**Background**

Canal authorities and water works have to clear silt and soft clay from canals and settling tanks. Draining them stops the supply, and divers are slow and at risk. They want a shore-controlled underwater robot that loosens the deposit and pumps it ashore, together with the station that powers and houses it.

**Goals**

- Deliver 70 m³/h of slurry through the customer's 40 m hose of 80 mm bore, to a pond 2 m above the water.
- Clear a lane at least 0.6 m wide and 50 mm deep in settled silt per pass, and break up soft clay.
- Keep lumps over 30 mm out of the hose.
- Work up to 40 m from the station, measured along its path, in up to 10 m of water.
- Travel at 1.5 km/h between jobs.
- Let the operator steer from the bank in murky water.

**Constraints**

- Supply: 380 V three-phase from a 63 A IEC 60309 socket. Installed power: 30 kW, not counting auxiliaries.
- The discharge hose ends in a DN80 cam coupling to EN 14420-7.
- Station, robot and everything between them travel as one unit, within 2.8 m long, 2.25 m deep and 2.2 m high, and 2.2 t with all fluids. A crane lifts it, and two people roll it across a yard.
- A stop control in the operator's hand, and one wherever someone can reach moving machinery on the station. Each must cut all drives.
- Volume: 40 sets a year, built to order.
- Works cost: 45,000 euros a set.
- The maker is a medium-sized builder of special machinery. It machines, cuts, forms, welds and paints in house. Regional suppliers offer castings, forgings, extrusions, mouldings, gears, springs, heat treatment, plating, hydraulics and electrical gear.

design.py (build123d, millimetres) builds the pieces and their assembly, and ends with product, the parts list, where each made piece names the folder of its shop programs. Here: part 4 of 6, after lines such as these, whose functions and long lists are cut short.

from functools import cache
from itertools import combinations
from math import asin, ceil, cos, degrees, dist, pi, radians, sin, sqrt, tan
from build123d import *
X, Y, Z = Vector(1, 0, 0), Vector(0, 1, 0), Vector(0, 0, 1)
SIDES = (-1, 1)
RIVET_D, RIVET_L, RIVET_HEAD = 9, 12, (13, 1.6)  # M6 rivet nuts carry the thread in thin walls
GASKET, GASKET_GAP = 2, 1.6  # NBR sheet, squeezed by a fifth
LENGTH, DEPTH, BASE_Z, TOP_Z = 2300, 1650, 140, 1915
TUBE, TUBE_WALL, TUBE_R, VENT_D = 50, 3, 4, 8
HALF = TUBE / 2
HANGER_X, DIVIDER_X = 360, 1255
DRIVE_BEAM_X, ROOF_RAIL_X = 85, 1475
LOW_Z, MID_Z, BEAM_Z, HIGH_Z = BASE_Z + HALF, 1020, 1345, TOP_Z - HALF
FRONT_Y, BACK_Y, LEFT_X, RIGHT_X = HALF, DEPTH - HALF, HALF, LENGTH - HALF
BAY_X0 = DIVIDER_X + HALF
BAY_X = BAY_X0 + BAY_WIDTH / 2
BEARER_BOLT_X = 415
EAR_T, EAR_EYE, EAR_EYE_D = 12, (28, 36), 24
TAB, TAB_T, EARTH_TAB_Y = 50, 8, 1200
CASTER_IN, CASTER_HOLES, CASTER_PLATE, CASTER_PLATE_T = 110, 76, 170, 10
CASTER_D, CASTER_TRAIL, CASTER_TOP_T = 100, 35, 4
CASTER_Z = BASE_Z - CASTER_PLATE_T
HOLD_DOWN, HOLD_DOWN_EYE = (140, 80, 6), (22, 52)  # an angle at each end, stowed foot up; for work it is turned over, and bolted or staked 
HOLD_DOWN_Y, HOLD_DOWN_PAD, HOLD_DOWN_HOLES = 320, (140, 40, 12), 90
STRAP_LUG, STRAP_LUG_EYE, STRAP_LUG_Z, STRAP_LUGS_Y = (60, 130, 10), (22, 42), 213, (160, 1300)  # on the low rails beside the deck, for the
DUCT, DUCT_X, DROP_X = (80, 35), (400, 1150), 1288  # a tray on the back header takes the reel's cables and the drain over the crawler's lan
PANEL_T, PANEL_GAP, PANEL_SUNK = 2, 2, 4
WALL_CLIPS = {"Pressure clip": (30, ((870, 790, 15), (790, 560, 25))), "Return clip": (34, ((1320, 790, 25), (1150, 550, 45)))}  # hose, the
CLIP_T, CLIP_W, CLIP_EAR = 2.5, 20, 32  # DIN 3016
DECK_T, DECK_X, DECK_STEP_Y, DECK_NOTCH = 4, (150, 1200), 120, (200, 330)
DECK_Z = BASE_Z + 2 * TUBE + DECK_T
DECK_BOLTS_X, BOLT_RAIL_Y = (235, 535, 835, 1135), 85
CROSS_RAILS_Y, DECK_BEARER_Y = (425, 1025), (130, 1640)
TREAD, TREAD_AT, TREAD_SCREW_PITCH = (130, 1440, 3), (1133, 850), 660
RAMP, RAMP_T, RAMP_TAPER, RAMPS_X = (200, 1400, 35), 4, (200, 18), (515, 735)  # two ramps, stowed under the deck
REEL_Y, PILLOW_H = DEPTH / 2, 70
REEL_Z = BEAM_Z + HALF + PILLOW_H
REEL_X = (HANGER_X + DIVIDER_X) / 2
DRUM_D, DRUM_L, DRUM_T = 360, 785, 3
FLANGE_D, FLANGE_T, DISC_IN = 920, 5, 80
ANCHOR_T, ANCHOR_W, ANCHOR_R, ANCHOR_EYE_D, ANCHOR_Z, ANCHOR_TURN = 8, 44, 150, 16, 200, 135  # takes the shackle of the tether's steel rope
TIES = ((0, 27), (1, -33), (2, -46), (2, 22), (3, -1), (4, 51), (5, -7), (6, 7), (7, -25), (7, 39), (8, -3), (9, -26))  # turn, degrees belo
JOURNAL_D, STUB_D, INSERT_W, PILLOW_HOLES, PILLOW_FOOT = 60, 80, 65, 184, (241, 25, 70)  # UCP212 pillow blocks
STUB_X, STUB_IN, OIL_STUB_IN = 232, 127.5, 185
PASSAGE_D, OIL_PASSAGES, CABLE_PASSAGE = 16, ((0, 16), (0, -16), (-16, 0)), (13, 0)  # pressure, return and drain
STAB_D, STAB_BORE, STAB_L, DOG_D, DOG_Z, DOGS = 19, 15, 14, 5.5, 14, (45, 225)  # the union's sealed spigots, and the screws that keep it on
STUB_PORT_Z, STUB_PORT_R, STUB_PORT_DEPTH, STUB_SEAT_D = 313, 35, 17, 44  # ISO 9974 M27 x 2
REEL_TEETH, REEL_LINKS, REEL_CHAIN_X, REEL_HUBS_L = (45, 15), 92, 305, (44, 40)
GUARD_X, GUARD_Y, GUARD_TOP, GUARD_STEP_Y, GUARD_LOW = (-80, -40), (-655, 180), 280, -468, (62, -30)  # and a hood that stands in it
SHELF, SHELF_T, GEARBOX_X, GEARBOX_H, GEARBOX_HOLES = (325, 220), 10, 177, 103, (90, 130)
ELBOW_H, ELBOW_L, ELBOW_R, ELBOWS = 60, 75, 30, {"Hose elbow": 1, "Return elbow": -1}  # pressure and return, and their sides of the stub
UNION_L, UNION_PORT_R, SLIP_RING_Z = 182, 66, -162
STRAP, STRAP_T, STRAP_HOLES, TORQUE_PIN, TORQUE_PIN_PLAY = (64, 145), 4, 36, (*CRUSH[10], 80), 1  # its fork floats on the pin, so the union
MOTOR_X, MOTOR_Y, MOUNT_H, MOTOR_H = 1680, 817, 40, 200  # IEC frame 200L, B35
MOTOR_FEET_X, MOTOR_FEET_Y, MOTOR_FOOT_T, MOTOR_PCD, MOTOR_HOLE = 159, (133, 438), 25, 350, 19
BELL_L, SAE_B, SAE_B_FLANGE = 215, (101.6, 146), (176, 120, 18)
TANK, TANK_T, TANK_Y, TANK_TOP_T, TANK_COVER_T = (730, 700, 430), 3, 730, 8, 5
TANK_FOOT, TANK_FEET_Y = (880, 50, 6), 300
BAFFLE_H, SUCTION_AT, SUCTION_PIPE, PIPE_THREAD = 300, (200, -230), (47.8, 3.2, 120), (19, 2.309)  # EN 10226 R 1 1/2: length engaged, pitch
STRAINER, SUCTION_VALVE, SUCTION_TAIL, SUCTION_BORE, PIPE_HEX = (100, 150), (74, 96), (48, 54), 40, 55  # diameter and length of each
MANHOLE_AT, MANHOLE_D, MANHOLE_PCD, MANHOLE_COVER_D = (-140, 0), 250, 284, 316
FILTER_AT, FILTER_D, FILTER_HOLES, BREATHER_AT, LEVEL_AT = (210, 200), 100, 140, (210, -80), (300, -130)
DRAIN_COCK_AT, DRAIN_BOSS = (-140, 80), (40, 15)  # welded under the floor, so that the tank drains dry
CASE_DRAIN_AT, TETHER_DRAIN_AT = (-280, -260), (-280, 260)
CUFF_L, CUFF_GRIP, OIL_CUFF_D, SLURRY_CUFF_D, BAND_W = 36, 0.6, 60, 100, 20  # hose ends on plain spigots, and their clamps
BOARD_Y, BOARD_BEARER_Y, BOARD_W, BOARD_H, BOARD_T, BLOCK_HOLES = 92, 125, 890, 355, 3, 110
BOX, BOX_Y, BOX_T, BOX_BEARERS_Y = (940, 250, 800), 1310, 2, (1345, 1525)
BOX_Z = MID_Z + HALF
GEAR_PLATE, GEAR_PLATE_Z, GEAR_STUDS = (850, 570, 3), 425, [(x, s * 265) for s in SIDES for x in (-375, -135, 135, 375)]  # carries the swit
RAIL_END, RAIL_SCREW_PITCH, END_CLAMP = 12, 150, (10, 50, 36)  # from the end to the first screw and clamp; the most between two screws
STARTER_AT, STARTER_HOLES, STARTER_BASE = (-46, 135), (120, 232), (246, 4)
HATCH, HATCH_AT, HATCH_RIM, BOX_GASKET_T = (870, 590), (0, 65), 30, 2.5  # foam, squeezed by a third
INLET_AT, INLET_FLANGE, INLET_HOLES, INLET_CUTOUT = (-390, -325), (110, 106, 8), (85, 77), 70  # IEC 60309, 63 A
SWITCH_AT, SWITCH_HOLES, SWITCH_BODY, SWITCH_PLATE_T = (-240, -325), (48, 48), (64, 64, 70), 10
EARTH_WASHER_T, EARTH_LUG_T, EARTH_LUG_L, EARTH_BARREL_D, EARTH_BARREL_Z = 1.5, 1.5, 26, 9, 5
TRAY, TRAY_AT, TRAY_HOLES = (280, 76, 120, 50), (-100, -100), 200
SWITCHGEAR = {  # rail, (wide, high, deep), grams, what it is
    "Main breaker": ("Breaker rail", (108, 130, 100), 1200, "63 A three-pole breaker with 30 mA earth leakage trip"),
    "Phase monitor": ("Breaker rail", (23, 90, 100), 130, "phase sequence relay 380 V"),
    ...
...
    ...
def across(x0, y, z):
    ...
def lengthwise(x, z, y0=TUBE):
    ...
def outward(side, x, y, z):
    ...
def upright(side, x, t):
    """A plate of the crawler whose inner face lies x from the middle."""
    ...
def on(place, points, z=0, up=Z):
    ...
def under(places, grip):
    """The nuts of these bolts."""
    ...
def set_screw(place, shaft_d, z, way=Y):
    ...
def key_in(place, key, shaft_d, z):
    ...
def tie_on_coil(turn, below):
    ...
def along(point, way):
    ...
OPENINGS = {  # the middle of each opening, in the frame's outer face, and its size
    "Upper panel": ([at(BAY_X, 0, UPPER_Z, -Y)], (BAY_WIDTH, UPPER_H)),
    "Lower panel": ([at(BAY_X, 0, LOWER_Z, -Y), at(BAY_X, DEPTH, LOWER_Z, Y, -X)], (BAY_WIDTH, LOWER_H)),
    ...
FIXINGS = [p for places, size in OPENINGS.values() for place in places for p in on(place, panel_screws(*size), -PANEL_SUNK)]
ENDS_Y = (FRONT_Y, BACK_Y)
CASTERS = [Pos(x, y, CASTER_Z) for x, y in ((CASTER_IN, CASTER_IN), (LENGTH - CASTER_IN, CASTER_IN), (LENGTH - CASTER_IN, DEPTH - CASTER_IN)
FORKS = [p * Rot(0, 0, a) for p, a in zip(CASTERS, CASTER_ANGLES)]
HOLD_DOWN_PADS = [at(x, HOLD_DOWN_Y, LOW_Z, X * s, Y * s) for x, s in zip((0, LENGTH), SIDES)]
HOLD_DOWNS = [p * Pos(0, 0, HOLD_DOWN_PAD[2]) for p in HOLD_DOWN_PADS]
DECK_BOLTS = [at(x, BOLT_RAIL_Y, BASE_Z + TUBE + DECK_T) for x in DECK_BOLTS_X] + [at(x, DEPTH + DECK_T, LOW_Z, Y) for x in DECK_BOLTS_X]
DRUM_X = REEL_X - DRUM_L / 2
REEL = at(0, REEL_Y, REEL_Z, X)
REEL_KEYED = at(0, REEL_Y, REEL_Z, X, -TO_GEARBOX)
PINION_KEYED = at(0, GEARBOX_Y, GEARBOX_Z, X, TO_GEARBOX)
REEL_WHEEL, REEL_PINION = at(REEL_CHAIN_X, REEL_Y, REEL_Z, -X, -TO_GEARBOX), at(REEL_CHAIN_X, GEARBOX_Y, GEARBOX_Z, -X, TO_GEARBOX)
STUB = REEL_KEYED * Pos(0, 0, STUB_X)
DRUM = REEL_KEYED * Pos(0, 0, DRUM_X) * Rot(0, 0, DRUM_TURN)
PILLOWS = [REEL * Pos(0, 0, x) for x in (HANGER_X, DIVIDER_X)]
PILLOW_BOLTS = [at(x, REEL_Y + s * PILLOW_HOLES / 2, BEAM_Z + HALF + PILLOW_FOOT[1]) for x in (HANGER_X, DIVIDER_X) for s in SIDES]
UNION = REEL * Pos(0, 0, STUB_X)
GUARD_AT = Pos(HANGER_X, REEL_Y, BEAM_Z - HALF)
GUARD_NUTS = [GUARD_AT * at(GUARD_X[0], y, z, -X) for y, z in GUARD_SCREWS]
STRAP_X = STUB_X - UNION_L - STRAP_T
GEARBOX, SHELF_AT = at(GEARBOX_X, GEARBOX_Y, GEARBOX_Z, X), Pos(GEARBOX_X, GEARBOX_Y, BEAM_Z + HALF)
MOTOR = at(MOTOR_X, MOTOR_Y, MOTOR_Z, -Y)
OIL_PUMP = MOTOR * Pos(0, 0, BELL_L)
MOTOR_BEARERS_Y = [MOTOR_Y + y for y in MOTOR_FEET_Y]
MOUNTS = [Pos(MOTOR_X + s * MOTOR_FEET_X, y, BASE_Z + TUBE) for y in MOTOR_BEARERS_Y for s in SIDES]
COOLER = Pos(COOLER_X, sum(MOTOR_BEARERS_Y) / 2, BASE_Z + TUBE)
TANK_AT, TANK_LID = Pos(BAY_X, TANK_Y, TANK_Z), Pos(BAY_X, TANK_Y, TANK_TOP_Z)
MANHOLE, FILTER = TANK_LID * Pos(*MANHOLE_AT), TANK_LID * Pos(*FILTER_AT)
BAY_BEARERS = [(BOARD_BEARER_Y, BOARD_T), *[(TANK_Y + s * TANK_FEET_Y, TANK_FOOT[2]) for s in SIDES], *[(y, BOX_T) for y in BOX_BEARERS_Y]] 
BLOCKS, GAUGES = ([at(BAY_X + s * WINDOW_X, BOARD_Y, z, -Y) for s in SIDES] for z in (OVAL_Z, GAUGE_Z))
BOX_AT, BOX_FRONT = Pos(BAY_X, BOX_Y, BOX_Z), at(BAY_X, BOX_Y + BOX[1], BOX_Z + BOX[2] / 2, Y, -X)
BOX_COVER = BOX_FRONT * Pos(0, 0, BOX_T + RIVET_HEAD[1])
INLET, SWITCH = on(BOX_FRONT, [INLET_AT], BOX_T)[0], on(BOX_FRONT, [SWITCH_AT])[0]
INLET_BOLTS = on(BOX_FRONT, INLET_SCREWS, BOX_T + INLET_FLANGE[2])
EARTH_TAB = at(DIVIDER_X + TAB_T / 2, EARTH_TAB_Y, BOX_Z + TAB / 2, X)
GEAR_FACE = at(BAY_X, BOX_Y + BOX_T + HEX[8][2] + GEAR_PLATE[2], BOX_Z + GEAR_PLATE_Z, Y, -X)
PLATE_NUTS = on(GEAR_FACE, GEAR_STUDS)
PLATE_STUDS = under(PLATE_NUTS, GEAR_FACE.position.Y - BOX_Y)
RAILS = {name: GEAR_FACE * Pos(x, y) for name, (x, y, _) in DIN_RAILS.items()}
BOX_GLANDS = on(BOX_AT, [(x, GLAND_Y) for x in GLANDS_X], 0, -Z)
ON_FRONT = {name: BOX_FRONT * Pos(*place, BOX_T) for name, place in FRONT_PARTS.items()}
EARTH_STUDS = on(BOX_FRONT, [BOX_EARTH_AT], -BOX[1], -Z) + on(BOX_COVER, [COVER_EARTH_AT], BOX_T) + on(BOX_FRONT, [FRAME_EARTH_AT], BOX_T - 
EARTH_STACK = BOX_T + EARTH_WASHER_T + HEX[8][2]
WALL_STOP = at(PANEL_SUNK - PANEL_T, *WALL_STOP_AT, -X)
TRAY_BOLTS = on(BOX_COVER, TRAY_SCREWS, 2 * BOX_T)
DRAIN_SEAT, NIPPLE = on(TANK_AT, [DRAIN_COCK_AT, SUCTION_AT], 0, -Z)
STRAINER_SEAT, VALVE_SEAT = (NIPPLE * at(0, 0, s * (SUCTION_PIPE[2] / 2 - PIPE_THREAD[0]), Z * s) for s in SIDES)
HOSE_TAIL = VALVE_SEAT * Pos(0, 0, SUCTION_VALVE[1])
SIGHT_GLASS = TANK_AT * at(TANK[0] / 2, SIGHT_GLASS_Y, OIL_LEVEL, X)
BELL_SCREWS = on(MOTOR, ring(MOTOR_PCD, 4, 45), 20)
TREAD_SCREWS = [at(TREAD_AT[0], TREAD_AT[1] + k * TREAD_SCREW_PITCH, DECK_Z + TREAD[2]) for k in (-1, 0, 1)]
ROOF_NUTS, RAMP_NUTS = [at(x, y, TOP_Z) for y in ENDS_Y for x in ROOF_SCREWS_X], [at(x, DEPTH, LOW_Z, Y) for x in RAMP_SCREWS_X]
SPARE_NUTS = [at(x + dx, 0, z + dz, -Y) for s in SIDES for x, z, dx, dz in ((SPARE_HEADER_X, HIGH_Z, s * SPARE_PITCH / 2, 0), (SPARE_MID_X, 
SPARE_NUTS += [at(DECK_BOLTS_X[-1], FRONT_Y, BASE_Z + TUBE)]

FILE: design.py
def rail_rows():
    """The switchgear side by side on its rails, with an end clamp on both sides of each unit."""
    units, clamps = {}, []
    for rail_name, rail in RAILS.items():
        x = RAIL_END
        clamps.append(rail * Pos(x, 0, 0))
        for name, (row, (w, _, _), *_) in SWITCHGEAR.items():
            if row == rail_name:
                units[name] = [rail * Pos(x + (END_CLAMP[0] + w) / 2, 0, 0)]
                x += END_CLAMP[0] + w
                clamps.append(rail * Pos(x, 0, 0))
    return {**units, "End clamp": clamps}


HULL = aboard(0, 0, 0)
DRIVES = [outward(s, INNER_X, 0, AXLE_Z) for s in SIDES]
ROLLERS = [aboard(s * TRACK_X, y, ROLLER_Z, X) for s in SIDES for y in ROLLERS_Y]
IDLERS = [aboard(s * TRACK_X, WHEELBASE, AXLE_Z, X) for s in SIDES]
AXLES = [outward(s, INNER_X - FLATS_L, y, ROLLER_Z) for s in SIDES for y in ROLLERS_Y] + [outward(s, INNER_X - FLATS_L, WHEELBASE, AXLE_Z) for s in SIDES]
LIFT = aboard(0, *PIVOT, X)
PUMP = aboard(0, PUMP_Y, PUMP_Z, Y, -X)
PUMP_MOTOR = PUMP * Pos(0, 0, -HOUSING_L)
COVER_W0 = MOUTH_W + GASKET_GAP
RISER = aboard(OUTLET_X, PUMP_Y + VOLUTE_MID, RISER_FOOT_Z)
OUTLET = RISER * Pos(0, 0, RISER_Z + DN80[3] + GASKET_GAP - RISER_FOOT_Z)
SQUEEZE = (GASKET_GAP - GASKET) / 2
AUGER, AUGER_KEYED, ORBITAL_KEYED = aboard(0, *AUGER_AT, X), aboard(0, *AUGER_AT, X, -Z), aboard(0, *ORBITAL_AT, X, Z)
AUGER_ENDS = [outward(s, 0, *AUGER_AT) for s in SIDES]
IDLE_SEAT, DRIVE_SEAT = (p * Pos(0, 0, x) for p, x in zip(AUGER_ENDS, (END_X, CASE_X)))
IDLE_CAP, RETAINER = IDLE_SEAT * Pos(0, 0, IDLE_HOUSING_L + GASKET_GAP), DRIVE_SEAT * Pos(0, 0, DRIVE_HOUSING_L)
STUB_ENDS = [p * Pos(0, 0, x) for p, x in zip(AUGER_ENDS, (AUGER_BEARING_X[1], AUGER_HUB_X[1]))]
ORBITAL = outward(1, END_X, *ORBITAL_AT)
AUGER_WHEEL, AUGER_PINION = aboard(AUGER_CHAIN_X, *AUGER_AT, X, -Z), aboard(AUGER_CHAIN_X, *ORBITAL_AT, -X, Z)
CASE_SEAT, TENSIONER_SEAT = aboard(CASE_X, AUGER_AT[0], CASE_Z, X, -Z), aboard(CASE_X, *TENSIONER_AT, X, -Z)
CASE_LID = CASE_SEAT * Pos(0, 0, GASKET_GAP + RIM_T)
RACK_SEAT = aboard(0, HOOD_BACK + HOOD_T, INLET_Z, Y)
SPIGOTS = [PUMP * Pos(0, 0, COVER_W0 + COVER_T), aboard(*SUCTION_SEAT, TO_PUMP)]
OIL_CUFF, SLURRY_CUFFS = HOSE_TAIL * Pos(0, 0, SUCTION_TAIL[1] - CUFF_L), [p * Location((0, 0, HOSE_PIPE[2] - CUFF_L), 90) for p in SPIGOTS]
LID_NUTS = on(HULL, LID_SCREWS, BODY_Z)
BARREL = aboard(0, *BASE_PIN, TO_ROD, -X)
PINS = [aboard(LUG_GAP / 2 + LUG_T, *p, X) for p in (BASE_PIN, ROD_PIN)]
PORTS = aboard(*PORT_PLATE_AT, DECK_TOP + PORT_PLATE[1] / 2, -X, -Y)
VALVE_LID = PORTS * Pos(0, 0, PORT_PLATE[2] + GASKET_GAP + RIM_T)
POT_BASE = aboard(*POT_AT, DECK_TOP)
POT_TOP = POT_BASE * Pos(0, 0, POT_H)
UNIONS = [aboard(x, UNION_Y, FLOOR_Z, -Z) for x in UNIONS_X]
MOTOR_ENDS = [p for d in DRIVES for p in on(d, [(0, y) for y in DRIVE_PORTS_Z], DRIVE_BACK - INNER_X, -Z)]
LAMPS, CAMERA = [aboard(s * LAMP_X, BODY_Y[1], LAMP_Z, Y) for s in SIDES], aboard(0, BODY_Y[1], LAMP_Z, Y)
SONAR, JUNCTION_BOX = aboard(*SONAR_AT, BODY_Z + SHELL_T), aboard(JUNCTION_AT[0], BODY_Y[0], JUNCTION_AT[1], -Y)
REAR_EYES, FRONT_EYES = ([aboard(x, y, z, way, Z) for x, z in EYES] for y, way in zip(BODY_Y, (-Y, Y)))
ANODES, REAR_SCREW = [aboard(x, BODY_Y[1], z, Y) for x, z in ANODES_AT], aboard(REAR_SCREW_AT[0], BODY_Y[0], REAR_SCREW_AT[1], -Y)
TAIL = aboard(*TAIL_ROOT, TAIL_OUT, TAIL_WAY)
CLAMPS, CLAMP_SCREWS = [TAIL * at(x + CLAMP_T / 2, 0, 0, -X, Z) for x in CLAMPS_ALONG], on(TAIL, CLAMP_BOLTS, -TAIL_T, -Z)
BUSHES = [p * at(0, 0, s * span / 2, Z * s) for places, span in ((ROLLERS, BUSH_SPAN), (IDLERS, IDLER_L), ([LIFT], TORQUE_TUBE_L)) for p in places for s in SIDES]

PLACES = {
    "Corner post": [at(LEFT_X, FRONT_Y, BASE_Z), at(LEFT_X, BACK_Y, BASE_Z), at(RIGHT_X, BACK_Y, BASE_Z)],
    "Service post": [at(RIGHT_X, FRONT_Y, BASE_Z, Z, -X)],
    "Divider post": [at(DIVIDER_X, y, BASE_Z + TUBE, Z, X * s) for y, s in zip(ENDS_Y, SIDES)],
    "Hanger post": [at(HANGER_X, y, BEAM_Z - HALF) for y in ENDS_Y],
    "Base rail": [across(TUBE, FRONT_Y, LOW_Z)],
    "Sill rail": [across(TUBE, BACK_Y, LOW_Z)],
    "Header rail": [across(TUBE, y, HIGH_Z) for y in ENDS_Y],
    "Mid rail": [across(BAY_X0, y, MID_Z) for y in ENDS_Y],
    "Short rail": [across(TUBE, y, BEAM_Z) for y in ENDS_Y],
    "Depth rail": [lengthwise(x, z) for z in (LOW_Z, MID_Z) for x in (LEFT_X, DIVIDER_X, RIGHT_X)] + [lengthwise(x, HIGH_Z) for x in (LEFT_X, ROOF_RAIL_X, RIGHT_X)],
    "Reel beam": [lengthwise(x, BEAM_Z) for x in (HANGER_X, DIVIDER_X)],
    "Drive beam": [lengthwise(DRIVE_BEAM_X, BEAM_Z)],
    "Bolt rail": [across(TUBE, BOLT_RAIL_Y, LOW_Z)],
    "Cross rail": [across(TUBE, y, LOW_Z) for y in CROSS_RAILS_Y],
    "Deck bearer": [lengthwise(CRAWLER.X + s * TRACK_X, LOW_Z + TUBE, DECK_BEARER_Y[0]) for s in SIDES],
    "Motor bearer": [across(BAY_X0, y, LOW_Z) for y in MOTOR_BEARERS_Y],
    "Bay bearer": [across(BAY_X0, y, MID_Z) for y, _ in BAY_BEARERS],
    "Small sleeve": [*under(DECK_BOLTS, DECK_T), *on(COOLER, COOLER_FEET, -TUBE), *[Pos(BAY_X + s * BEARER_BOLT_X, y, BOX_Z - TUBE) for y, _ in BAY_BEARERS for s in SIDES]],
    "Medium sleeve": [p * Pos(0, 0, -TUBE) for p in MOUNTS],
    "Strap lug": [at(x, y, STRAP_LUG_Z, X * s, Y * s) for x, s in ((TUBE, 1), (DIVIDER_X - HALF, -1)) for y in STRAP_LUGS_Y],
    "Panel tab": [p * Pos(0, 0, -TAB_T) for p in [*FIXINGS, EARTH_TAB]],
    "Rivet nut": ROOF_NUTS + SPARE_NUTS + RAMP_NUTS + LID_NUTS + GUARD_NUTS,
    "Lifting ear": [at(x, y, TOP_Z, Y * s, X * -s) for y in (-EAR_T / 2, DEPTH + EAR_T / 2) for x, s in zip((0, LENGTH), SIDES)],
    "Caster plate": [p * Rot(0, 0, 90 * k) for k, p in enumerate(CASTERS)],
    "Hold down pad": HOLD_DOWN_PADS,
    "Hold down": HOLD_DOWNS,
    "Drive shelf": [SHELF_AT],
    "Torque pin": [at(DRIVE_BEAM_X + HALF + 5, REEL_Y, BEAM_Z, -X)],
    "Cable tray": [Pos(DUCT_X[0], DEPTH - TUBE, TOP_Z - TUBE + TUBE_R)],
    **CLIPS,
    **{name: [p * Pos(0, 0, -PANEL_SUNK) for p in places] for name, (places, _) in OPENINGS.items()},
    "Roof": [Pos(LENGTH / 2, DEPTH / 2, TOP_Z)],
    "Deck": [Pos()],
    "Tread plate": [Pos(*TREAD_AT, DECK_Z)],
    "Ramp": [Pos(x, DEPTH + DECK_T, BASE_Z + TUBE) for x in RAMPS_X],
    "Caster top": CASTERS,
    "Caster fork": FORKS,
    "Caster wheel": [p * at(CASTER_TRAIL, 0, CASTER_D / 2 - CASTER_Z, Y) for p in FORKS],
    "Reel drum": [DRUM],
    "Rope anchor": [DRUM * Pos(0, 0, ANCHOR_Z) * Rot(0, 0, ANCHOR_TURN)],
    "Reel flange": [REEL * Pos(0, 0, x) for x in (DRUM_X - FLANGE_T, DRUM_X + DRUM_L)],
    "Drum disc": [REEL * Pos(0, 0, x) for x in (DRUM_X + DISC_IN, DRUM_X + DRUM_L - DISC_IN - FLANGE_T)],
    "Oil stub": [STUB],
    "Stub plug": on(STUB, OIL_PASSAGES[:2], OIL_STUB_L),
    "Dog screw": [STUB * at(*(way * (JOURNAL_D / 2 + 12) + Z * DOG_Z), way, Z) for way in DOG_WAYS],
    "Chain guard": [GUARD_AT],
    "Guard hood": [GUARD_AT],
    "Guard plate": [GUARD_AT * at(GUARD_X[1], 0, 0, X)],
    "Reel journal": [at(DIVIDER_X + INSERT_W / 2 + 5, REEL_Y, REEL_Z, -X)],
    "Tether coil": [REEL * Pos(0, 0, REEL_X)],
    "Cable tie": [tie_on_coil(*tie) for tie in TIES],
    "Pillow block": PILLOWS,
    "Pillow insert": PILLOWS,
    "Reel key": [key_in(REEL_KEYED, REEL_KEY, JOURNAL_D, STUB_X + REEL_KEY_Z)],
    "Reel wheel": [REEL_WHEEL],
    "Reel pinion": [REEL_PINION],
    "Reel chain": [at(REEL_CHAIN_X, REEL_Y, REEL_Z, X, TO_GEARBOX)],
    "Reel gearmotor": [GEARBOX],
    "Gearmotor shaft": [PINION_KEYED * Pos(0, 0, GEARBOX_X)],
    "Union rotor": [STUB],
    "Union stator": [UNION],
    "Torque strap": [at(STRAP_X, REEL_Y, (REEL_Z + BEAM_Z) / 2, X)],
    "Main motor": [MOTOR],
    "Main motor shaft": [MOTOR],
    "Jaw coupling": [MOTOR],
    "Bell housing": [MOTOR],
    "Oil pump": [OIL_PUMP],
    "Oil pump shaft": [OIL_PUMP],
    "Motor mount": MOUNTS,
    "Oil cooler": [COOLER],
    "Tank shell": [TANK_AT],
    "Tank end": [TANK_AT * at(0, s * (TANK[1] / 2 - 6), TANK_T, Y * -s, X * s) for s in SIDES],
    "Tank baffle": [TANK_AT * at(0, 0, TANK_T, -Y)],
    "Tank top": [TANK_AT * Pos(0, 0, TANK[2])],
    "Tank foot": on(TANK_AT, [(0, s * TANK_FEET_Y) for s in SIDES], -TANK_FOOT[2]),
    "Suction nipple": [NIPPLE * Pos(0, 0, -SUCTION_PIPE[2] / 2)],
    "Suction strainer": [STRAINER_SEAT],
    "Suction valve": [VALVE_SEAT],
    "Suction tail": [HOSE_TAIL],
    "Oil cuff": [OIL_CUFF],
    "Oil band": [OIL_CUFF * Pos(0, 0, (CUFF_L - BAND_W) / 2)],
    "Drain boss": [DRAIN_SEAT],
    "Drain cock": [DRAIN_SEAT * Pos(0, 0, DRAIN_BOSS[1])],
    "Tank gasket": [MANHOLE * Pos(0, 0, SQUEEZE)],
    "Tank cover": [MANHOLE * Pos(0, 0, GASKET_GAP)],
    "Return filter": [FILTER],
    "Breather": on(TANK_LID, [BREATHER_AT]),
    "Level switch": on(TANK_LID, [LEVEL_AT]),
    "Sight glass": [SIGHT_GLASS],
    "Gauge board": [Pos(BAY_X, BOARD_Y, BOX_Z)],
    "Relief valve": BLOCKS[:1],
    "Flow valve": BLOCKS[1:],
    "Relief knob": on(BLOCKS[0], [KNOB_AT], 56),
    "Flow knob": on(BLOCKS[1], [KNOB_AT], 56),
    "Pressure gauge": GAUGES,
    "Box shell": [BOX_AT],
    "Box side": [BOX_AT * at(x, BOX_T, BOX[2] / 2, X) for x in (-BOX[0] / 2, BOX[0] / 2 - BOX_T)],
    "Box front": [BOX_FRONT],
    "Sealed rivet nut": on(BOX_FRONT, HATCH_SCREWS, BOX_T),
    "Box gasket": [BOX_FRONT * Pos(0, 0, BOX_T + (RIVET_HEAD[1] - BOX_GASKET_T) / 2)],
    "Box cover": [BOX_COVER],
    "Mounting plate": [GEAR_FACE * Pos(0, 0, -GEAR_PLATE[2])],
    "Soft starter": on(GEAR_FACE, [STARTER_AT]),
    **{name: [place] for name, place in RAILS.items()},
    **rail_rows(),
    **{name: [place] for name, place in ON_FRONT.items()},
    "Stop button": [ON_FRONT["Stop button"], WALL_STOP],
    "Earth lug": [p * Rot(0, 0, turn) for p, turn in zip([*under(EARTH_STUDS, EARTH_STACK), EARTH_TAB * Pos(0, 0, EARTH_WASHER_T)], (180, 0, 180, 180))],
    "Mains inlet": [INLET],
    "Main switch": [SWITCH],
    "Switch handle": [SWITCH * Pos(0, 0, BOX_T)],
    "Box gland": BOX_GLANDS,
    "Handset tray": on(BOX_COVER, [TRAY_AT], BOX_T),
    "Handset": on(BOX_COVER, [(TRAY_AT[0], TRAY_AT[1] + BOX_T)], 5 * BOX_T),
    "Track": [aboard(s * TRACK_X, 0, AXLE_Z, X) for s in SIDES],
    "Travel motor": DRIVES,
    "Travel hub": DRIVES,
    "Sprocket": [p * Pos(0, 0, HUB_Z) for p in DRIVES],
    "Inner beam": [upright(s, INNER_X - INNER_T, INNER_T) for s in SIDES],
    "Outer beam": [upright(s, INNER_X + BEAM_GAP, PLATE_T) for s in SIDES],
    "Beam top": [aboard(s * TRACK_X, (BEAM_TAIL_Y + TENSION_Y) / 2, BEAM_TOP - FORK_T - 4) for s in SIDES],
    "Tension wall": [aboard(s * TRACK_X, TENSION_Y, AXLE_Z, Y) for s in SIDES],
    "Fork back": [aboard(s * TRACK_X, FORK_Y, AXLE_Z, Y) for s in SIDES],
    "Fork leg": [p * Pos(0, 0, z) for p in IDLERS for z in (END_PLAY - BEAM_GAP / 2, BEAM_GAP / 2 - END_PLAY - FORK_T)],
    "Idler": IDLERS,
    "Roller": [p * Pos(0, 0, -ROLLER_L / 2) for p in ROLLERS],
    "Axle": AXLES,
    "Bush": BUSHES,
    "Axle seal": [p * Pos(0, 0, BUSH_SEAL_Z) for p in BUSHES],
    "Grease nipple": [*[p * Pos(0, 0, AXLE_L) for p in AXLES], LIFT * at(0, -TORQUE_TUBE[0] / 2, 0, -Y)],
    "Chassis side": [upright(s, CHASSIS_X, PLATE_T) for s in SIDES],
    "Cross plate": [aboard(0, CROSS_Y + PLATE_T, 0, -Y)],
    "Pump bulkhead": [aboard(0, PUMP_Y, 0, -Y)],
    "Outrigger": [aboard(s * (CHASSIS_X + PLATE_T + OUTRIGGER_W / 2), y, (OUTRIGGER_Z + BEAM_TOP) / 2, Y) for s in SIDES for y in OUTRIGGERS_Y],
    "Platform": [aboard(0, 0, FLOOR_Z)],
    "Rear plate": [aboard(0, BODY_Y[0] + REAR_T, 0, -Y)],
    "Front plate": [aboard(0, BODY_Y[1], 0, -Y)],
    "Front beam": [aboard(-FRONT_BEAM_L / 2, BODY_Y[1] - FRONT_T - FRONT_BEAM[0] / 2, DECK_TOP + FRONT_BEAM[0] / 2, X)],
    "Edge trim": [aboard(x, BODY_Y[1], z, -Y) for x, z in HOSE_SLOTS_AT],
    "Anode": ANODES + under(ANODES, FRONT_T),
    "Body side": [aboard(0, BODY_MID, 0, Z, X * s) for s in SIDES],
    "Body lid": [aboard(0, 0, BODY_Z)],
    "Tail web": [TAIL * Pos(0, 0, -TAIL_T)],
    "Tail plate": [aboard(0, 0, TAIL_Z - TAIL_T)],
    "Clamp base": CLAMPS,
    "Clamp middle": CLAMPS,
    "Clamp cap": CLAMPS,
    "Junction box": [JUNCTION_BOX],
    "Eye bolt": REAR_EYES + FRONT_EYES,
    "Pump casing": [PUMP],
    "Impeller": [PUMP * Pos(0, 0, IMPELLER_W)],
    "Pump shaft": [PUMP],
    **{name: [key_in(PUMP, *seat)] for name, seat in PUMP_KEYS.items()},
    "Bearing housing": [PUMP],
    "Bearing inner": [PUMP * Pos(0, 0, w) for w in (-BEARING[2], REAR_BEARING_W)],
    "Bearing outer": [PUMP * Pos(0, 0, w) for w in (-BEARING[2], REAR_BEARING_W)],
    "Seal seat": [PUMP * Pos(0, 0, SPIGOT_L - SEAL[1])],
    "Seal face": [PUMP * Pos(0, 0, SPIGOT_L - SEAL[1] + 8)],
    "Drive sleeve": [PUMP * Pos(0, 0, TAIL_W - SLEEVE_L)],
    "Bearing spacer": [PUMP_MOTOR * Pos(0, 0, PILOT_L)],
    "Oiler spacer": [PUMP * Pos(0, 0, -BEARING[2] - BEARING_SPAN)],
    "Pilot ring": [PUMP * Pos(0, 0, PILOT_RING_SEAT[1] / 2)],
    "Pump motor ring": [PUMP_MOTOR * Pos(0, 0, PUMP_MOTOR_RING_SEAT[1] / 2)],
    "Housing plug": [PUMP * at(0, HOUSING_WAIST / 2, OIL_FILLER_W, Y)],
    "Oil plug": [aboard(END_X, *CASE_FILLER_AT, -X), IDLE_CAP * Pos(*IDLE_FILLER_AT, IDLE_CAP_T)],
    "Pump motor": [PUMP_MOTOR],
    "Pump motor shaft": [PUMP_MOTOR],
    "Cover gasket": [PUMP * Pos(0, 0, MOUTH_W + SQUEEZE)],
    "Suction cover": [PUMP * Pos(0, 0, COVER_W0)],
    "Hose spigot": SPIGOTS,
    "Slurry cuff": SLURRY_CUFFS,
    "Slurry band": [p * Pos(0, 0, (CUFF_L - BAND_W) / 2) for p in SLURRY_CUFFS],
    "Outlet gasket": [RISER * Pos(0, 0, SQUEEZE - GASKET_GAP)],
    "Riser foot": [RISER],
    "Riser pipe": [RISER * Pos(0, 0, COVER_T)],
    "Outlet flange": [RISER * Pos(0, 0, RISER_Z - RISER_FOOT_Z)],
    "Flange gasket": [OUTLET * Pos(0, 0, SQUEEZE - GASKET_GAP)],
    "Outlet coupler": [OUTLET],
    "Hood": [HULL],
    "Suction box": [HULL],
    "End plate": [upright(-1, HEAD_X, END_T)],
    "Drive plate": [upright(1, HEAD_X, END_T)],
    "Motor plate": [upright(1, END_X, END_T)],
    "Yoke pipe": [aboard(-YOKE_L / 2, *YOKE_AT, X)],
    "Yoke lug": [upright(s, LUG_GAP / 2, LUG_T) for s in SIDES],
    "Lift arm": [upright(s, ARM_X - ARM_T / 2, ARM_T) for s in SIDES],
    "Lift tube": [LIFT * Pos(0, 0, -TORQUE_TUBE_L / 2)],
    "Pivot shaft": [LIFT * Pos(0, 0, -PIVOT_L / 2)],
    "Pivot keeper": [upright(s, CHASSIS_X + PLATE_T, KEEPER_PLATE[2]) for s in SIDES],
    "Cylinder lug": [aboard(s * (LUG_GAP + LUG_T) / 2, *BASE_PIN, X, -Z) for s in SIDES],
    "Cylinder pin": PINS,
    "Cylinder barrel": [BARREL],
    "Cylinder rod": [BARREL * Pos(0, 0, PIN_SPAN)],
    "Auger tube": [AUGER * Pos(0, 0, -AUGER_L / 2)],
    "Idle stub": [aboard(-AUGER_L / 2, *AUGER_AT, -X)],
    "Drive stub": [AUGER_KEYED * Pos(0, 0, AUGER_L / 2)],
    "Left flight": [aboard(FLIGHT_START + k * FLIGHT_PITCH / 2, *AUGER_AT, X) * Rot(0, 0, 180 * k) for k in range(FLIGHTS)],
    "Right flight": [aboard(-FLIGHT_START - k * FLIGHT_PITCH / 2, *AUGER_AT, -X) * Rot(0, 0, 180 * k) for k in range(FLIGHTS)],
    "Knife": [AUGER * Pos(0, 0, s * x - KNIFE_T / 2) * Rot(0, 0, 180 - 360 * (x - FLIGHT_START) / FLIGHT_PITCH) for s in SIDES for x in KNIVES_X],
    "Seal sleeve": [p * Pos(0, 0, COLLAR_X) for p in AUGER_ENDS],
    "Sleeve ring": [p * Pos(0, 0, COLLAR_X + SLEEVE_RING_SEAT[1] / 2) for p in AUGER_ENDS],
    **dict.fromkeys(["Auger bearing inner", "Auger bearing outer"], [p * Pos(0, 0, AUGER_BEARING_X[0]) for p in AUGER_ENDS]),
    "Idle housing": [IDLE_SEAT],
    "Idle gasket": [IDLE_SEAT * Pos(0, 0, IDLE_HOUSING_L + SQUEEZE)],
    "Idle cap": [IDLE_CAP],
    "Drive housing": [DRIVE_SEAT],
    "Nose ring": [DRIVE_SEAT * Pos(0, 0, -NOSE_RING_SEAT[1] / 2)],
    "Bearing retainer": [RETAINER],
    "Support ring": [RETAINER],
    "Stub washer": STUB_ENDS,
    "Auger key": [key_in(AUGER_KEYED, AUGER_KEY, AUGER_JOURNAL, AUGER_KEY_X)],
    "Auger wheel": [AUGER_WHEEL],
    "Auger pinion": [AUGER_PINION],
    "Auger chain": [aboard(AUGER_CHAIN_X, *AUGER_AT, X, Z)],
    "Auger motor": [ORBITAL],
    "Auger motor shaft": [ORBITAL_KEYED * Pos(0, 0, END_X)],

    "Motor ring": [ORBITAL * Pos(0, 0, ORBITAL_RING_SEAT[1] / 2)],
    "Neck seal": [p * at(0, 0, SEALS_X + NECK_SEAL[2], Z * s) for p in AUGER_ENDS for s in SIDES],
    "Chain tensioner": [TENSIONER_SEAT],
    "Case gasket": [CASE_SEAT * Pos(0, 0, SQUEEZE)],
    "Case rim": [CASE_LID * Pos(0, 0, -RIM_T)],
    "Chain case": [CASE_LID],
    "Case end": [CASE_LID * at(x, 0, 0, X) for x in (-CASE[0] / 2, CASE[0] / 2 - CASE_T)],
    "Trash rack": [RACK_SEAT],
    "Port plate": [PORTS],
    "Valve bank": [PORTS * Pos(0, 0, PORT_PLATE[2])],
    "Valve gasket": [PORTS * Pos(0, 0, PORT_PLATE[2] + SQUEEZE)],
    "Valve rim": [VALVE_LID * Pos(0, 0, -RIM_T)],
    "Valve cover": [VALVE_LID],
    "Valve cover end": [VALVE_LID * at(x, 0, 0, X) for x in (-VALVE_COVER[0] / 2, VALVE_COVER[0] / 2 - VALVE_COVER_T)],
    "Hose end": on(PORTS, WORK_PORTS, 0, -Z) + MOTOR_ENDS + on(TANK_LID, [CASE_DRAIN_AT]) + [PUMP_MOTOR * PUMP_MOTOR_DRAINS[1]],
    "Drain hose end": on(STUB, OIL_PASSAGES[2:], OIL_STUB_L) + on(TANK_LID, [TETHER_DRAIN_AT]) + [UNION * UNION_SEATS["Drain hose end"]],
    "Small hose end": [p * seat for p, seat in zip(DRIVES, DRIVE_DRAINS)],
    "Drain plug": [p * seat for p, seat in zip(DRIVES, DRIVE_DRAINS[::-1])],
    "Drain tee": [PUMP_MOTOR * PUMP_MOTOR_DRAINS[0]],
    "Feed hose end": on(PORTS, FEED_PORTS, 0, -Z) + [PUMP_MOTOR * seat for seat in PUMP_MOTOR_PORTS],
    "Main hose end": on(PORTS, MAIN_PORTS, 0, -Z) + [UNION * UNION_SEATS["Main hose end"]],
    "Return hose end": [UNION * UNION_SEATS["Return hose end"]],
    **{name: [STUB * at(0, s * STUB_PORT_R, STUB_PORT_Z, Y * s, X * s)] for name, s in ELBOWS.items()},
    "Floor union": UNIONS,
    "Gland": on(POT_TOP, POT_GLANDS, POT_LID_T) + on(PORTS, [PORT_GLAND], 0, -Z),
    "Electronics pot": [POT_BASE],
    "Pot lid": [POT_TOP],
    "Pot seal": [POT_TOP * Pos(0, 0, ORING_Z)],
    "Board post": on(POT_BASE, corners(*PCB_HOLES), POT_FLOOR),
    "Driver board": [POT_BASE * Pos(0, 0, POT_FLOOR + STANDOFF_H) * Rot(0, 0, 180)],
    "Lamp": LAMPS,
    "Camera": [CAMERA],
    "Sonar": [SONAR],
    **{name: [along(start, (Vector(end) - Vector(start)).normalized())] for name, (start, end, _) in COUPLINGS.items()},
    **{name: [Pos()] for name in TAILS},
    "Small lock nut": under(GAUGES, BOARD_T) + under([ON_FRONT["Antenna"]], BOX_T) + under([SIGHT_GLASS], TANK_T) + under(UNIONS, FLOOR_T) + under([*LAMPS, CAMERA], FRONT_T) + under([SONAR], SHELL_T),
    "Button nut": under([ON_FRONT["Stop button"], ON_FRONT["Start button"]], BOX_T) + under([WALL_STOP], PANEL_T),
    "Large lock nut": under(BOX_GLANDS, BOX_T),
}

FASTENERS = {  # standard and places; screws are class 8.8, socket screws 12.9, and those in tapped holes take threadlocker
    "Panel screw": ("DIN6921 M8x12", [p * Pos(0, 0, PANEL_T) for p in FIXINGS]),
    "Earth screw": ("DIN6921 M8x12", [EARTH_TAB * Pos(0, 0, EARTH_WASHER_T + EARTH_LUG_T)]),  # on a seat that the paint leaves bare
    "Roof screw": ("DIN6921 M6x12", [p * Pos(0, 0, PANEL_T) for p in ROOF_NUTS]),
    "Spare screw": ("DIN6921 M6x12", SPARE_NUTS),
    "Ramp screw": ("DIN6921 M6x16", [p * Pos(0, 0, DECK_T + RAMP_T) for p in RAMP_NUTS]),
    "Tread screw": ("DIN6921 M6x16", TREAD_SCREWS),
    "Tread nut": ("ISO7040 M6", under(TREAD_SCREWS, TREAD[2] + DECK_T)),
    "Clip screw": ("DIN6921 M6x16", under(CLIP_NUTS, CLIP_T + PANEL_T)),
    "Clip nut": ("ISO7040 M6", CLIP_NUTS),
    "Caster bolt": ("ISO4017 M8x12", [b for p in CASTERS for b in on(p, corners(CASTER_HOLES, CASTER_HOLES), -CASTER_TOP_T, -Z)]),
    "Hold down bolt": ("ISO4017 M12x16", [b for p in HOLD_DOWNS for b in on(p, ring(HOLD_DOWN_HOLES, 2), HOLD_DOWN[2])]),
    "Deck bolt": ("ISO4017 M10x70", DECK_BOLTS),
    "Deck nut": ("ISO7040 M10", under(DECK_BOLTS, TUBE + DECK_T)),
    "Pillow bolt": ("ISO4017 M16x100", PILLOW_BOLTS),
    "Pillow nut": ("ISO7040 M16", under(PILLOW_BOLTS[:2], TUBE + PILLOW_FOOT[1] + PANEL_T) + under(PILLOW_BOLTS[2:], TUBE + PILLOW_FOOT[1])),
    "Strap screw": ("ISO4017 M10x16", [at(STRAP_X, REEL_Y + s * STRAP_HOLES / 2, REEL_Z, -X) for s in SIDES]),
    "Guard screw": ("DIN6921 M6x12", [p * Pos(0, 0, PANEL_T) for p in GUARD_NUTS]),
    "Gearmotor bolt": ("ISO4017 M10x25", on(SHELF_AT, corners(*GEARBOX_HOLES), 0, -Z)),
    "Set screw": ("ISO4026 M8x10", [
        *[set_screw(p, JOURNAL_D, INSERT_W / 2 - 6) for p in PILLOWS], set_screw(REEL_WHEEL, JOURNAL_D, REEL_HUBS_L[0] - 8), set_screw(REEL_PINION, 35, REEL_HUBS_L[1] - 8), set_screw(MOTOR, 55, 70),
        set_screw(AUGER_WHEEL, AUGER_JOURNAL, AUGER_HUBS_L[0] - 8), set_screw(AUGER_PINION, ORBITAL_SHAFT[0], AUGER_HUBS_L[1] - 8)]),
    "Bell screw": ("ISO4762 M16x65", BELL_SCREWS),
    "Bell nut": ("ISO7040 M16", under(BELL_SCREWS, 40)),
    "Oil pump screw": ("ISO4762 M12x35", on(OIL_PUMP, ring(SAE_B[1], 2), 18)),
    "Mount bolt": ("ISO4017 M12x65", under(MOUNTS, TUBE)),
    "Motor bolt": ("DIN6921 M12x40", [p * Pos(0, 0, MOUNT_H + MOTOR_FOOT_T) for p in MOUNTS]),
    "Cooler bolt": ("ISO4017 M10x65", on(COOLER, COOLER_FEET, -TUBE, -Z)),
    "Tank cover bolt": ("ISO4017 M8x16", on(MANHOLE, ring(MANHOLE_PCD, 6), GASKET_GAP + TANK_COVER_T)),
    "Filter screw": ("ISO4762 M8x20", on(FILTER, ring(FILTER_HOLES, 2), 10)),
    "Bay bolt": ("ISO4017 M10x70", [at(BAY_X + s * BEARER_BOLT_X, y, BOX_Z + t) for y, t in BAY_BEARERS for s in SIDES]),
    "Bay nut": ("ISO7040 M10", [at(BAY_X + s * BEARER_BOLT_X, y, BOX_Z - TUBE, -Z) for y, _ in BAY_BEARERS for s in SIDES]),
    "Valve block screw": ("ISO4017 M8x16", [b for p in BLOCKS for b in on(p, ring(BLOCK_HOLES, 2), -BOARD_T, -Z)]),
    "Rail screw": ("ISO4762 M5x8", on(GEAR_FACE, RAIL_SCREWS, 1)),
    "Starter screw": ("ISO4762 M5x10", on(GEAR_FACE, STARTER_SCREWS, STARTER_BASE[1])),
    "Plate stud": ("ISO4017 M8x25", PLATE_STUDS),
    "Spacer nut": ("ISO4032 M8", under(PLATE_STUDS, BOX_T)),
    "Plate nut": ("ISO7040 M8", PLATE_NUTS),
    "Earth stud": ("ISO4017 M8x25", EARTH_STUDS),  # on seats that the powder leaves bare
    "Earth washer": ("DIN6798 M8", [*under(EARTH_STUDS, BOX_T), EARTH_TAB]),
    "Stud nut": ("ISO4032 M8", under(EARTH_STUDS, BOX_T + EARTH_WASHER_T)),
    "Earth nut": ("ISO7040 M8", under(EARTH_STUDS, EARTH_STACK + EARTH_LUG_T)),
    "Tray screw": ("ISO4762 M5x12", TRAY_BOLTS),
    "Tray nut": ("ISO7040 M5", under(TRAY_BOLTS, 2 * BOX_T)),
    "Cover screw": ("DIN6921 M6x12", on(BOX_COVER, HATCH_SCREWS, BOX_T)),
    "Inlet screw": ("ISO4762 M6x20", INLET_BOLTS),
    "Inlet nut": ("ISO7040 M6", under(INLET_BOLTS, INLET_FLANGE[2] + BOX_T)),
    "Switch screw": ("ISO4762 M5x20", on(BOX_FRONT, SWITCH_SCREWS, BOX_T + SWITCH_PLATE_T)),
    "Travel motor screw": ("ISO4762 M10x25", [b for p in DRIVES for b in on(p, ring(DRIVE_PCD, DRIVE_BOLTS), -INNER_T, -Z)]),
    "Sprocket screw": ("ISO4762 M10x35", [b for p in DRIVES for b in on(p, ring(DRIVE_PCD, DRIVE_BOLTS), HUB_Z + SPROCKET_T)]),
    "Axle washer": ("DIN6340 M10", under(AXLES, 0)),
    "Axle bolt": ("ISO4017 M10x20", under(AXLES, KEEPER_T)),
    "Jack bolt": ("ISO4017 M16x130", [aboard(s * TRACK_X, FORK_Y + TENSION_T, AXLE_Z, Y) for s in SIDES]),
    "Jack nut": ("ISO4032 M16", [aboard(s * TRACK_X, y, AXLE_Z, -Y) for s in SIDES for y in (FORK_Y, TENSION_Y + TENSION_T + HEX[16][2])]),
    "Jack lock nut": ("ISO4032 M16", [aboard(s * TRACK_X, TENSION_Y, AXLE_Z, -Y) for s in SIDES]),
    "Lid screw": ("DIN6921 M6x12", [p * Pos(0, 0, SHELL_T) for p in LID_NUTS]),
    "Clamp bolt": ("ISO4017 M8x110", CLAMP_SCREWS),
    "Clamp nut": ("ISO7040 M8", under(CLAMP_SCREWS, TAIL_T + CLAMP_OUT[-1])),
    "Junction screw": ("ISO4762 M6x16", on(JUNCTION_BOX, ring(JUNCTION_HOLES, 2), -REAR_T, -Z)),
    "Eye nut": ("ISO7040 M16", under(REAR_EYES, REAR_T) + under(FRONT_EYES, FRONT_T)),
    "Rear screw": ("DIN6921 M6x16", [REAR_SCREW]),
    "Rear nut": ("ISO7040 M6", under([REAR_SCREW], REAR_T)),
    "Anode bolt": ("ISO4017 M10x40", [p * Pos(0, 0, ANODE_SEAT) for p in ANODES]),
    "Anode nut": ("ISO7040 M10", under(ANODES, FRONT_T + ANODE_SEAT)),
    "Casing bolt": ("ISO4017 M12x20", on(PUMP, corners(*PUMP_FEET), -PLATE_T, -Z)),
    "Housing bolt": ("ISO4017 M10x30", on(PUMP, ring(HOUSING_PCD, 4), -HOUSING_FLANGE_T, -Z)),
    "Pump motor screw": ("ISO4762 M12x35", on(PUMP_MOTOR, ring(SAE_B[1], 2), -SAE_B_FLANGE[2], -Z)),
    "Impeller washer": ("DIN6340 M10", [PUMP * Pos(0, 0, IMPELLER_W + SEAT_L)]),
    "Lock washer": ("DIN25201 M10", [PUMP * Pos(0, 0, IMPELLER_W + SEAT_L + KEEPER_T)]),
    "Impeller bolt": ("ISO4017 M10x25", [PUMP * Pos(0, 0, IMPELLER_W + SEAT_L + KEEPER_T + LOCK_WASHER_T)]),
    "Suction cover bolt": ("ISO4017 M10x25", on(PUMP, ring(MOUTH_PCD, 6), COVER_W0 + COVER_T)),
    "Riser bolt": ("ISO4017 M10x30", on(RISER, OUTLET_BOLTS, COVER_T)),
    "Coupler bolt": ("ISO4017 M16x40", on(OUTLET, FLANGE_BOLTS, CAMLOCK_FLANGE_T)),
    "Pivot bolt": ("ISO4017 M12x20", [aboard(s * CHASSIS_X, y, z, X * -s) for s in SIDES for y, z in KEEPER_BOLTS]),
    "Pin washer": ("DIN6340 M10", under(PINS, PIN_L)),
    "Pin bolt": ("ISO4017 M10x20", under(PINS, PIN_L + KEEPER_T)),
    "Idle housing bolt": ("ISO4017 M10x70", on(IDLE_CAP, CARTRIDGE_BOLTS, IDLE_CAP_T)),
    "Drive housing bolt": ("ISO4017 M10x35", on(RETAINER, CARTRIDGE_BOLTS, RETAINER_T)),
    "Stub bolt": ("ISO4017 M12x30", [p * Pos(0, 0, STUB_WASHER[2]) for p in STUB_ENDS]),
    "Auger motor screw": ("ISO4762 M12x25", on(ORBITAL, ring(SAE_A[1], 2), -ORBITAL_FLANGE_T, -Z)),
    "Motor plate bolt": ("DIN6921 M12x25", [aboard(CASE_X, y, z, X) for y, z in MOTOR_PLATE_BOLTS]),
    "Tensioner screw": ("ISO4762 M8x80", on(TENSIONER_SEAT, ring(TENSIONER_HOLES, 2), TENSIONER[2])),
    "Case bolt": ("ISO4762 M6x16", on(CASE_LID, CASE_SCREWS)),
    "Rack screw": ("ISO4017 M10x16", on(RACK_SEAT, corners(*RACK_BOLTS), -HOOD_T, -Z)),
    "Bank screw": ("ISO4762 M8x70", on(PORTS, [(x, 0) for x in BANK_SCREWS_X], PORT_PLATE[2] + 56)),
    "Valve cover screw": ("ISO4762 M6x20", on(VALVE_LID, VALVE_SCREWS)),
    "Port plate bolt": ("ISO4017 M10x20", on(HULL, PORT_PLATE_FEET, FLOOR_Z, -Z)),
    "Pot bolt": ("ISO4017 M8x16", on(POT_BASE, POT_FEET, -FLOOR_T, -Z)),
    "Pot lid screw": ("ISO4762 M6x25", on(POT_TOP, ring(POT_PCD, 6, 30), POT_LID_T)),
    "Board screw": ("ISO7045 M3x6", on(POT_BASE, corners(*PCB_HOLES), POT_FLOOR + STANDOFF_H + PCB[2])),
}
PLACES |= {name: places for name, (_, places) in FASTENERS.items()}
PLACED = {}


def copies(name, shape=None):
    """The piece at each of its places. A standard screw, nut or washer needs no shape."""
    shape = shape or fastener(FASTENERS[name][0])
    placed = [place * shape for place in PLACES[name]]
    PLACED.update(zip(all_of(name), placed))
    return placed


def all_of(*names):
    return [f"{name}-{k + 1}" for name in names for k in range(len(PLACES[name]))]


def some(name, *numbers):
    return [f"{name}-{k}" for k in numbers]


# ---- Materials, finishes and bought units
STEEL, SHEET, ALUMINIUM = "mild steel S235", "steel DC01", "aluminium 6061-T6"
BLACK, BLUE, ORANGE, YELLOW, ZINC = "#202328 paint", "#0f74c0 paint", "#e8920e paint", "#f2b00c paint", "zinc steel"
CRUSH_SLEEVES = ["Small sleeve", "Medium sleeve"]
FRAME = [*CRUSH_SLEEVES, "Corner post", "Service post", "Divider post", "Hanger post", "Base rail", "Sill rail", "Header rail", "Mid rail", "Short rail", "Depth rail", "Reel beam", "Drive beam", "Bolt rail", "Cross rail", "Deck bearer", "Motor bearer", "Bay bearer", "Caster plate", "Hold down pad", "Strap lug", "Drive shelf", "Torque pin", "Cable tray"]
REEL_WELDED = ["Reel drum", "Reel flange", "Drum disc", "Rope anchor", "Oil stub", "Reel journal"]
TANK_WELDED = ["Tank shell", "Tank end", "Tank baffle", "Tank top", "Tank foot", "Drain boss"]
CHASSIS = ["Inner beam", "Outer beam", "Beam top", "Tension wall", "Chassis side", "Cross plate", "Pump bulkhead", "Outrigger", "Platform", "Rear plate", "Front plate", "Front beam", "Body side"]
HEAD = ["Hood", "Suction box", "End plate", "Drive plate", "Lift arm", "Lift tube", "Yoke pipe", "Yoke lug"]
SCREW = ["Auger tube", "Idle stub", "Drive stub", "Left flight", "Right flight"]
CASE_WELDED = ["Chain case", "Case end", "Case rim"]
HIGHLY_LOADED = ["Inner beam", "Tension wall", "Rear plate", "Front beam", "Lift tube"]
CLAMP_LAYERS = ["Clamp base", "Clamp middle", "Clamp cap"]
MADE = [  # material, finish, pieces
    ("structural steel S355", BLACK, ["Reel beam", "Lifting ear", "Oil stub", "Ramp", "Fork back", "Idle stub", "Drive stub", "Trash rack"]),
    ("structural steel S355", ZINC, ["Stub washer", "Bearing retainer"]),
    ("structural steel S355", ORANGE, [*HIGHLY_LOADED, "Idle housing", "Drive housing"]),
    (STEEL, BLACK, [*[name for name in FRAME if name != "Reel beam"], "Panel tab", "Hold down", "Deck", "Reel drum", "Reel flange", "Drum disc", "Rope anchor", "Reel journal", "Chain guard", "Guard hood", "Guard plate", "Torque strap", *TANK_WELDED, "Tank cover", "Gauge board", "Fork leg", "Auger tube", "Left flight", "Right flight"]),
    (SHEET, BLACK, ["High wall"]),
    ("galvanised steel DX51D", ZINC, ["Mounting plate"]),
    (SHEET, BLUE, ["Upper panel", "Lower panel", "Slotted cover", "Low wall", "Low grille", "High grille", "Roof", "Box shell", "Box side", "Box front", "Box cover", "Handset tray"]),
    (STEEL, ORANGE, [*[name for name in CHASSIS + HEAD if name not in HIGHLY_LOADED], "Motor plate", "Idle cap", "Body lid", "Cylinder lug", "Pivot keeper", *CASE_WELDED, "Hose spigot", "Riser foot", "Riser pipe", "Outlet flange"]),
    (STEEL, YELLOW, ["Tail web", "Tail plate"]),
    ("stainless steel 420", "stainless steel", ["Axle", "Pivot shaft", "Cylinder pin", "Pump shaft", "Seal sleeve"]),
    ("alloy steel 42CrMo4", BLACK, ["Impeller"]),
    ("alloy steel 42CrMo4", ORANGE, ["Pump casing"]),
    ("wear steel 450 HB", ORANGE, ["Suction cover"]),
    ("wear steel 450 HB", BLACK, ["Sprocket", "Knife"]),
    ("steel C45", BLACK, ["Roller", "Bearing housing"]),
    ("steel C45", ZINC, ["Drive sleeve", "Bearing spacer", "Oiler spacer"]),
    ("stainless steel 304", "stainless steel", ["Valve cover", "Valve cover end", "Valve rim"]),
    ("phosphor bronze", "bronze", ["Bush"]),
    ("cast iron", BLACK, ["Idler"]),
    (ALUMINIUM, "aluminium", ["Port plate", "Electronics pot", "Pot lid"]),
    ("aluminium 5052-H32", "aluminium", ["Tread plate"]),
    ("rubber NBR", "black rubber", ["Tank gasket", "Cover gasket", "Outlet gasket", "Flange gasket", "Case gasket", "Idle gasket", "Valve gasket"]),
    ("foam", "black rubber", ["Box gasket"]),
    ("acetal (POM)", "black plastic", CLAMP_LAYERS),
    ("FR4", "green plastic", ["Driver board"]),
]


def thread(d, start, way, length, male=False, pitch=None):
    start = Vector(start)
    return {"male": male, "d": d, "pitch": pitch or PITCH[d], "from": list(start), "to": list(start + way * length)}


def bought(what, finish, grams, threads=(), material="steel"):
    return {"bought": what, "finish": finish, "material": material, "grams": grams, **({"threads": list(threads)} if threads else {})}


def stem(name):
    d, length = PANEL_PARTS[name][:2]
    return [thread(d, (0, 0, 0), -Z, length, True, 2 if d == 27 else 1.5)]


def socket(name, seat):
    """The thread that takes the stem of this part."""
    d, length = PANEL_PARTS[name][:2]
    return thread(d, seat.position, -axis_of(seat), length + 2, pitch=stem(name)[0]["pitch"])


def pipe_thread(z, way, male=False):
    return thread(SUCTION_PIPE[0], (0, 0, z), way, PIPE_THREAD[0] + 3 * (not male), male, PIPE_THREAD[1])


def standard(name):
    kind, (d, length) = name.split()[0], thread_of(name)
    if kind == "DIN6921":
        return bought(f"hexagon flange screw {name}", ZINC, round(0.02 * d**3), [thread(d, (0, 0, 0), -Z, length, True)])
    return bought(f"{WASHERS[kind][2]} {name}", "stainless steel", WASHERS[kind][3]) if kind in WASHERS else {"bought": name}


GREY, DARK = "#4a5560 paint", "black plastic"
CASTER, PILLOW, SPHERICAL = "swivel castor 100 mm with total brake, cast nylon wheel, 700 kg", "pillow block bearing UCP212", "spherical roller bearing 22209, 45 x 85 x 23"
GEARMOTOR, UNION_UNIT = "worm gear motor with brake, size 090, 1.5 kW 380 V, 40:1, with slip clutch, and cam limit switch and encoder on its output", "rotary union, three passages with sealed spigots, 20 MPa, with six-way slip ring"
MAIN_MOTOR, PISTON_PUMP = "induction motor 30 kW 380 V 1470 rpm, frame 200L B35", "pressure-compensated axial piston pump 63 cm3, 16 MPa, SAE B"
TRAVEL_MOTOR, PUMP_DRIVE = "hydraulic travel motor 8 cm3 with 37:1 planetary hub, counterbalance valve, parking brake and case drain ports", "swash-plate piston motor 40 cm3, 21 MPa, SAE B two-bolt flange, 7/8 in keyed shaft, two case drain ports"
ORBITAL_MOTOR, CYLINDER, FACE_SEAL = "hydraulic orbital motor 160 cm3, SAE A, 32 mm shaft", "hydraulic cylinder 50/28 x 150 with self-lubricating eye bushes and double pilot check valve", "mechanical seal 25 x 47, silicon carbide faces"
BLOCK_THREADS = [*[thread(8, (x, y, 0), Z, 16) for x, y in ring(BLOCK_HOLES, 2)], thread(10, (*KNOB_AT, 56), Z, 12, True)]
BOUGHT = {
    "Caster top": bought(CASTER, ZINC, 600),
    "Caster fork": bought(CASTER, ZINC, 650),
    "Caster wheel": bought(CASTER, "#e6e2d2 plastic", 350, material="PA6"),
    "Tether coil": bought("tether 50 m: high-flex two-wire hoses DN19, DN25 and DN16, cable 2 x 4 mm2 with two pairs, and 6 mm steel rope in a sleeve", "black rubber", 205000, material="rubber"),
    "Cable tie": bought("cable tie 8 x 300", "white plastic", 3, material="PA6"),
    "Pillow block": bought(PILLOW, GREY, 3400),
    "Pillow insert": bought(PILLOW, "steel", 1500, [thread(8, (0, JOURNAL_D / 2, INSERT_W / 2 - 6), Y, 10)]),
    "Reel key": bought("parallel key DIN 6885 A 18 x 11 x 50", "steel", 70),
    "Auger key": bought("parallel key DIN 6885 A 14 x 9 x 63", "steel", 59),
    "Pump key": bought("parallel key DIN 6885 A 6 x 6 x 28", "steel", 7),
    "Tail key": bought("parallel key BS 46, 1/4 x 1/4 in, 28 long", "steel", 8),
    "Reel wheel": bought("sprocket 12B-1, 45 teeth, bore 60", "blackened steel", 6400, [thread(8, (0, JOURNAL_D / 2, REEL_HUBS_L[0] - 8), Y, 20)]),
    "Reel pinion": bought("sprocket 12B-1, 15 teeth, bore 35", "blackened steel", 950, [thread(8, (0, 17.5, REEL_HUBS_L[1] - 8), Y, 12.5)]),
    "Auger wheel": bought("hardened sprocket 16B-1, 15 teeth, bore 45, hub 70 long", ZINC, 2200, [thread(8, (0, AUGER_JOURNAL / 2, AUGER_HUBS_L[0] - 8), Y, (AUGER_HUBS_D[0] - AUGER_JOURNAL) / 2)]),
    "Auger pinion": bought("hardened sprocket 16B-1, 12 teeth, bore 32", ZINC, 1500, [thread(8, (0, ORBITAL_SHAFT[0] / 2, AUGER_HUBS_L[1] - 8), Y, (AUGER_HUBS_D[1] - ORBITAL_SHAFT[0]) / 2)]),
    "Reel chain": bought("roller chain 12B-1, 92 links", "blackened steel", 2100),
    "Auger chain": bought("zinc-flake coated roller chain 16B-1, 32 links", ZINC, 2200),
    "Chain tensioner": bought("chain tensioner for 16B-1 with a sprung polyethylene shoe, 12 mm of travel", DARK, 220, material="HDPE"),
    "Axle seal": bought("radial shaft seal DIN 3760 AS 20 x 30 x 7", "black rubber", 4, material="rubber NBR"),
    "Neck seal": bought("radial shaft seal DIN 3760 A 55 x 70 x 8", "black rubber", 18, material="rubber NBR"),
    "Anode": bought("aluminium disc anode 80 mm", "aluminium", 280, material="aluminium"),
    "Outlet coupler": bought("cam coupling EN 14420-7 DN80, male part with PN16 flange", "aluminium", 1750, material="aluminium"),
    **{name: bought(f"rubber-lined P-clip DIN 3016, {d} x {CLIP_W}", "blackened steel", 35) for name, (d, _) in WALL_CLIPS.items()},
    "Earth lug": bought("ring cable lug DIN 46234, 16 mm2, M8, tinned", "copper", 7, material="copper"),
    "Reel gearmotor": bought(GEARMOTOR, GREY, 33000, [thread(10, (x, -GEARBOX_H, z), Y, 20) for z, x in corners(*GEARBOX_HOLES)]),
    "Gearmotor shaft": bought(GEARMOTOR, "steel", 1500),

    "Union rotor": bought(UNION_UNIT, "steel", 3000, [thread(8, way * JOURNAL_D / 2 + Z * DOG_Z, way, 15) for way in DOG_WAYS]),
    "Dog screw": bought("dog point set screw ISO 4028 M8 x 16", "blackened steel", 5, [thread(8, (0, 0, 0), -Z, 12, True)]),
    "Stub plug": bought("taper plug DIN 906 M18 x 1.5", ZINC, 17, [thread(18, (0, 0, 0), -Z, 10, True, 1.5)]),
    "Housing plug": bought("taper plug DIN 906 M14 x 1.5", "stainless steel", 10, [thread(14, (0, 0, 0), -Z, 10, True, 1.5)]),
    **dict.fromkeys(["Oil plug", "Drain plug"], bought("taper plug DIN 906 M12 x 1.5", "stainless steel", 8, [thread(12, (0, 0, 0), -Z, 10, True, 1.5)])),
    "Grease nipple": bought("grease nipple DIN 71412 A M6", "stainless steel", 3, [thread(6, (0, 0, 0), -Z, 5, True)]),
    "Rivet nut": bought("flush rivet nut M6", "stainless steel", 3, [thread(6, (0, 0, 0), -Z, RIVET_L)]),
    "Sealed rivet nut": bought("closed-end rivet nut M6 with flat head", "stainless steel", 5, [thread(6, (0, 0, RIVET_HEAD[1]), -Z, RIVET_L + RIVET_HEAD[1])]),
    "Suction nipple": bought("barrel nipple EN 10241 R 1 1/2 x 120, bare steel", BLACK, 420, [pipe_thread(0, Z, True), pipe_thread(SUCTION_PIPE[2], -Z, True)], STEEL),
    "Suction strainer": bought("suction strainer Rp 1 1/2, 200 L/min, 125 micron, with bypass", "stainless steel", 550, [pipe_thread(0, Z)]),
    "Suction valve": bought("full-bore ball valve DN40, Rp 1 1/2, with lockable lever", "brass", 1100, [pipe_thread(0, Z), pipe_thread(SUCTION_VALVE[1], -Z)], "brass"),
    "Suction tail": bought("hose tail R 1 1/2 for a bore of 48", ZINC, 400, [pipe_thread(0, -Z, True)]),
    "Oil cuff": bought("end of a wire-reinforced oil suction hose, bore 48", "black rubber", 50, material="rubber NBR"),
    "Oil band": bought("bolt hose clamp 56 to 63", "stainless steel", 80),
    "Slurry cuff": bought("end of a wire-reinforced bellows hose, bore 89, 280 to 370 long", "black rubber", 80, material="rubber"),
    "Slurry band": bought("bolt hose clamp 98 to 103", "stainless steel", 120),
    "Edge trim": bought("rubber edge trim for 6 mm plate", "black rubber", 20, material="rubber"),
    "Drain cock": bought("oil drain cock M20 with bonded seal", "brass", 180, stem("Drain cock"), "brass"),
    "Union stator": bought(UNION_UNIT, ZINC, 8500, [*[thread(10, (s * STRAP_HOLES / 2, 0, -UNION_L), Z, 16) for s in SIDES], *[socket(*item) for item in UNION_SEATS.items()]]),
    "Main motor": bought(MAIN_MOTOR, "#1d3f78 paint", 230000),
    "Main motor shaft": bought(MAIN_MOTOR, "steel", 4300),
    "Jaw coupling": bought("jaw coupling size 55, bores 55 and 25.4", "aluminium", 4500, [thread(8, (0, 27.5, 70), Y, 22.5)]),
    "Bell housing": bought("bell housing 400 to SAE B", "aluminium", 7000, [thread(12, (x, y, BELL_L), -Z, 22) for x, y in ring(SAE_B[1], 2)], "aluminium"),
    "Oil pump": bought(PISTON_PUMP, BLACK, 28000),
    "Oil pump shaft": bought(PISTON_PUMP, "steel", 490),
    "Motor mount": bought("anti-vibration mount 70 x 40, M12, steel plates on rubber", "blackened steel", 350, [thread(12, (0, 0, 0), Z, 18), thread(12, (0, 0, MOUNT_H), -Z, 18)]),
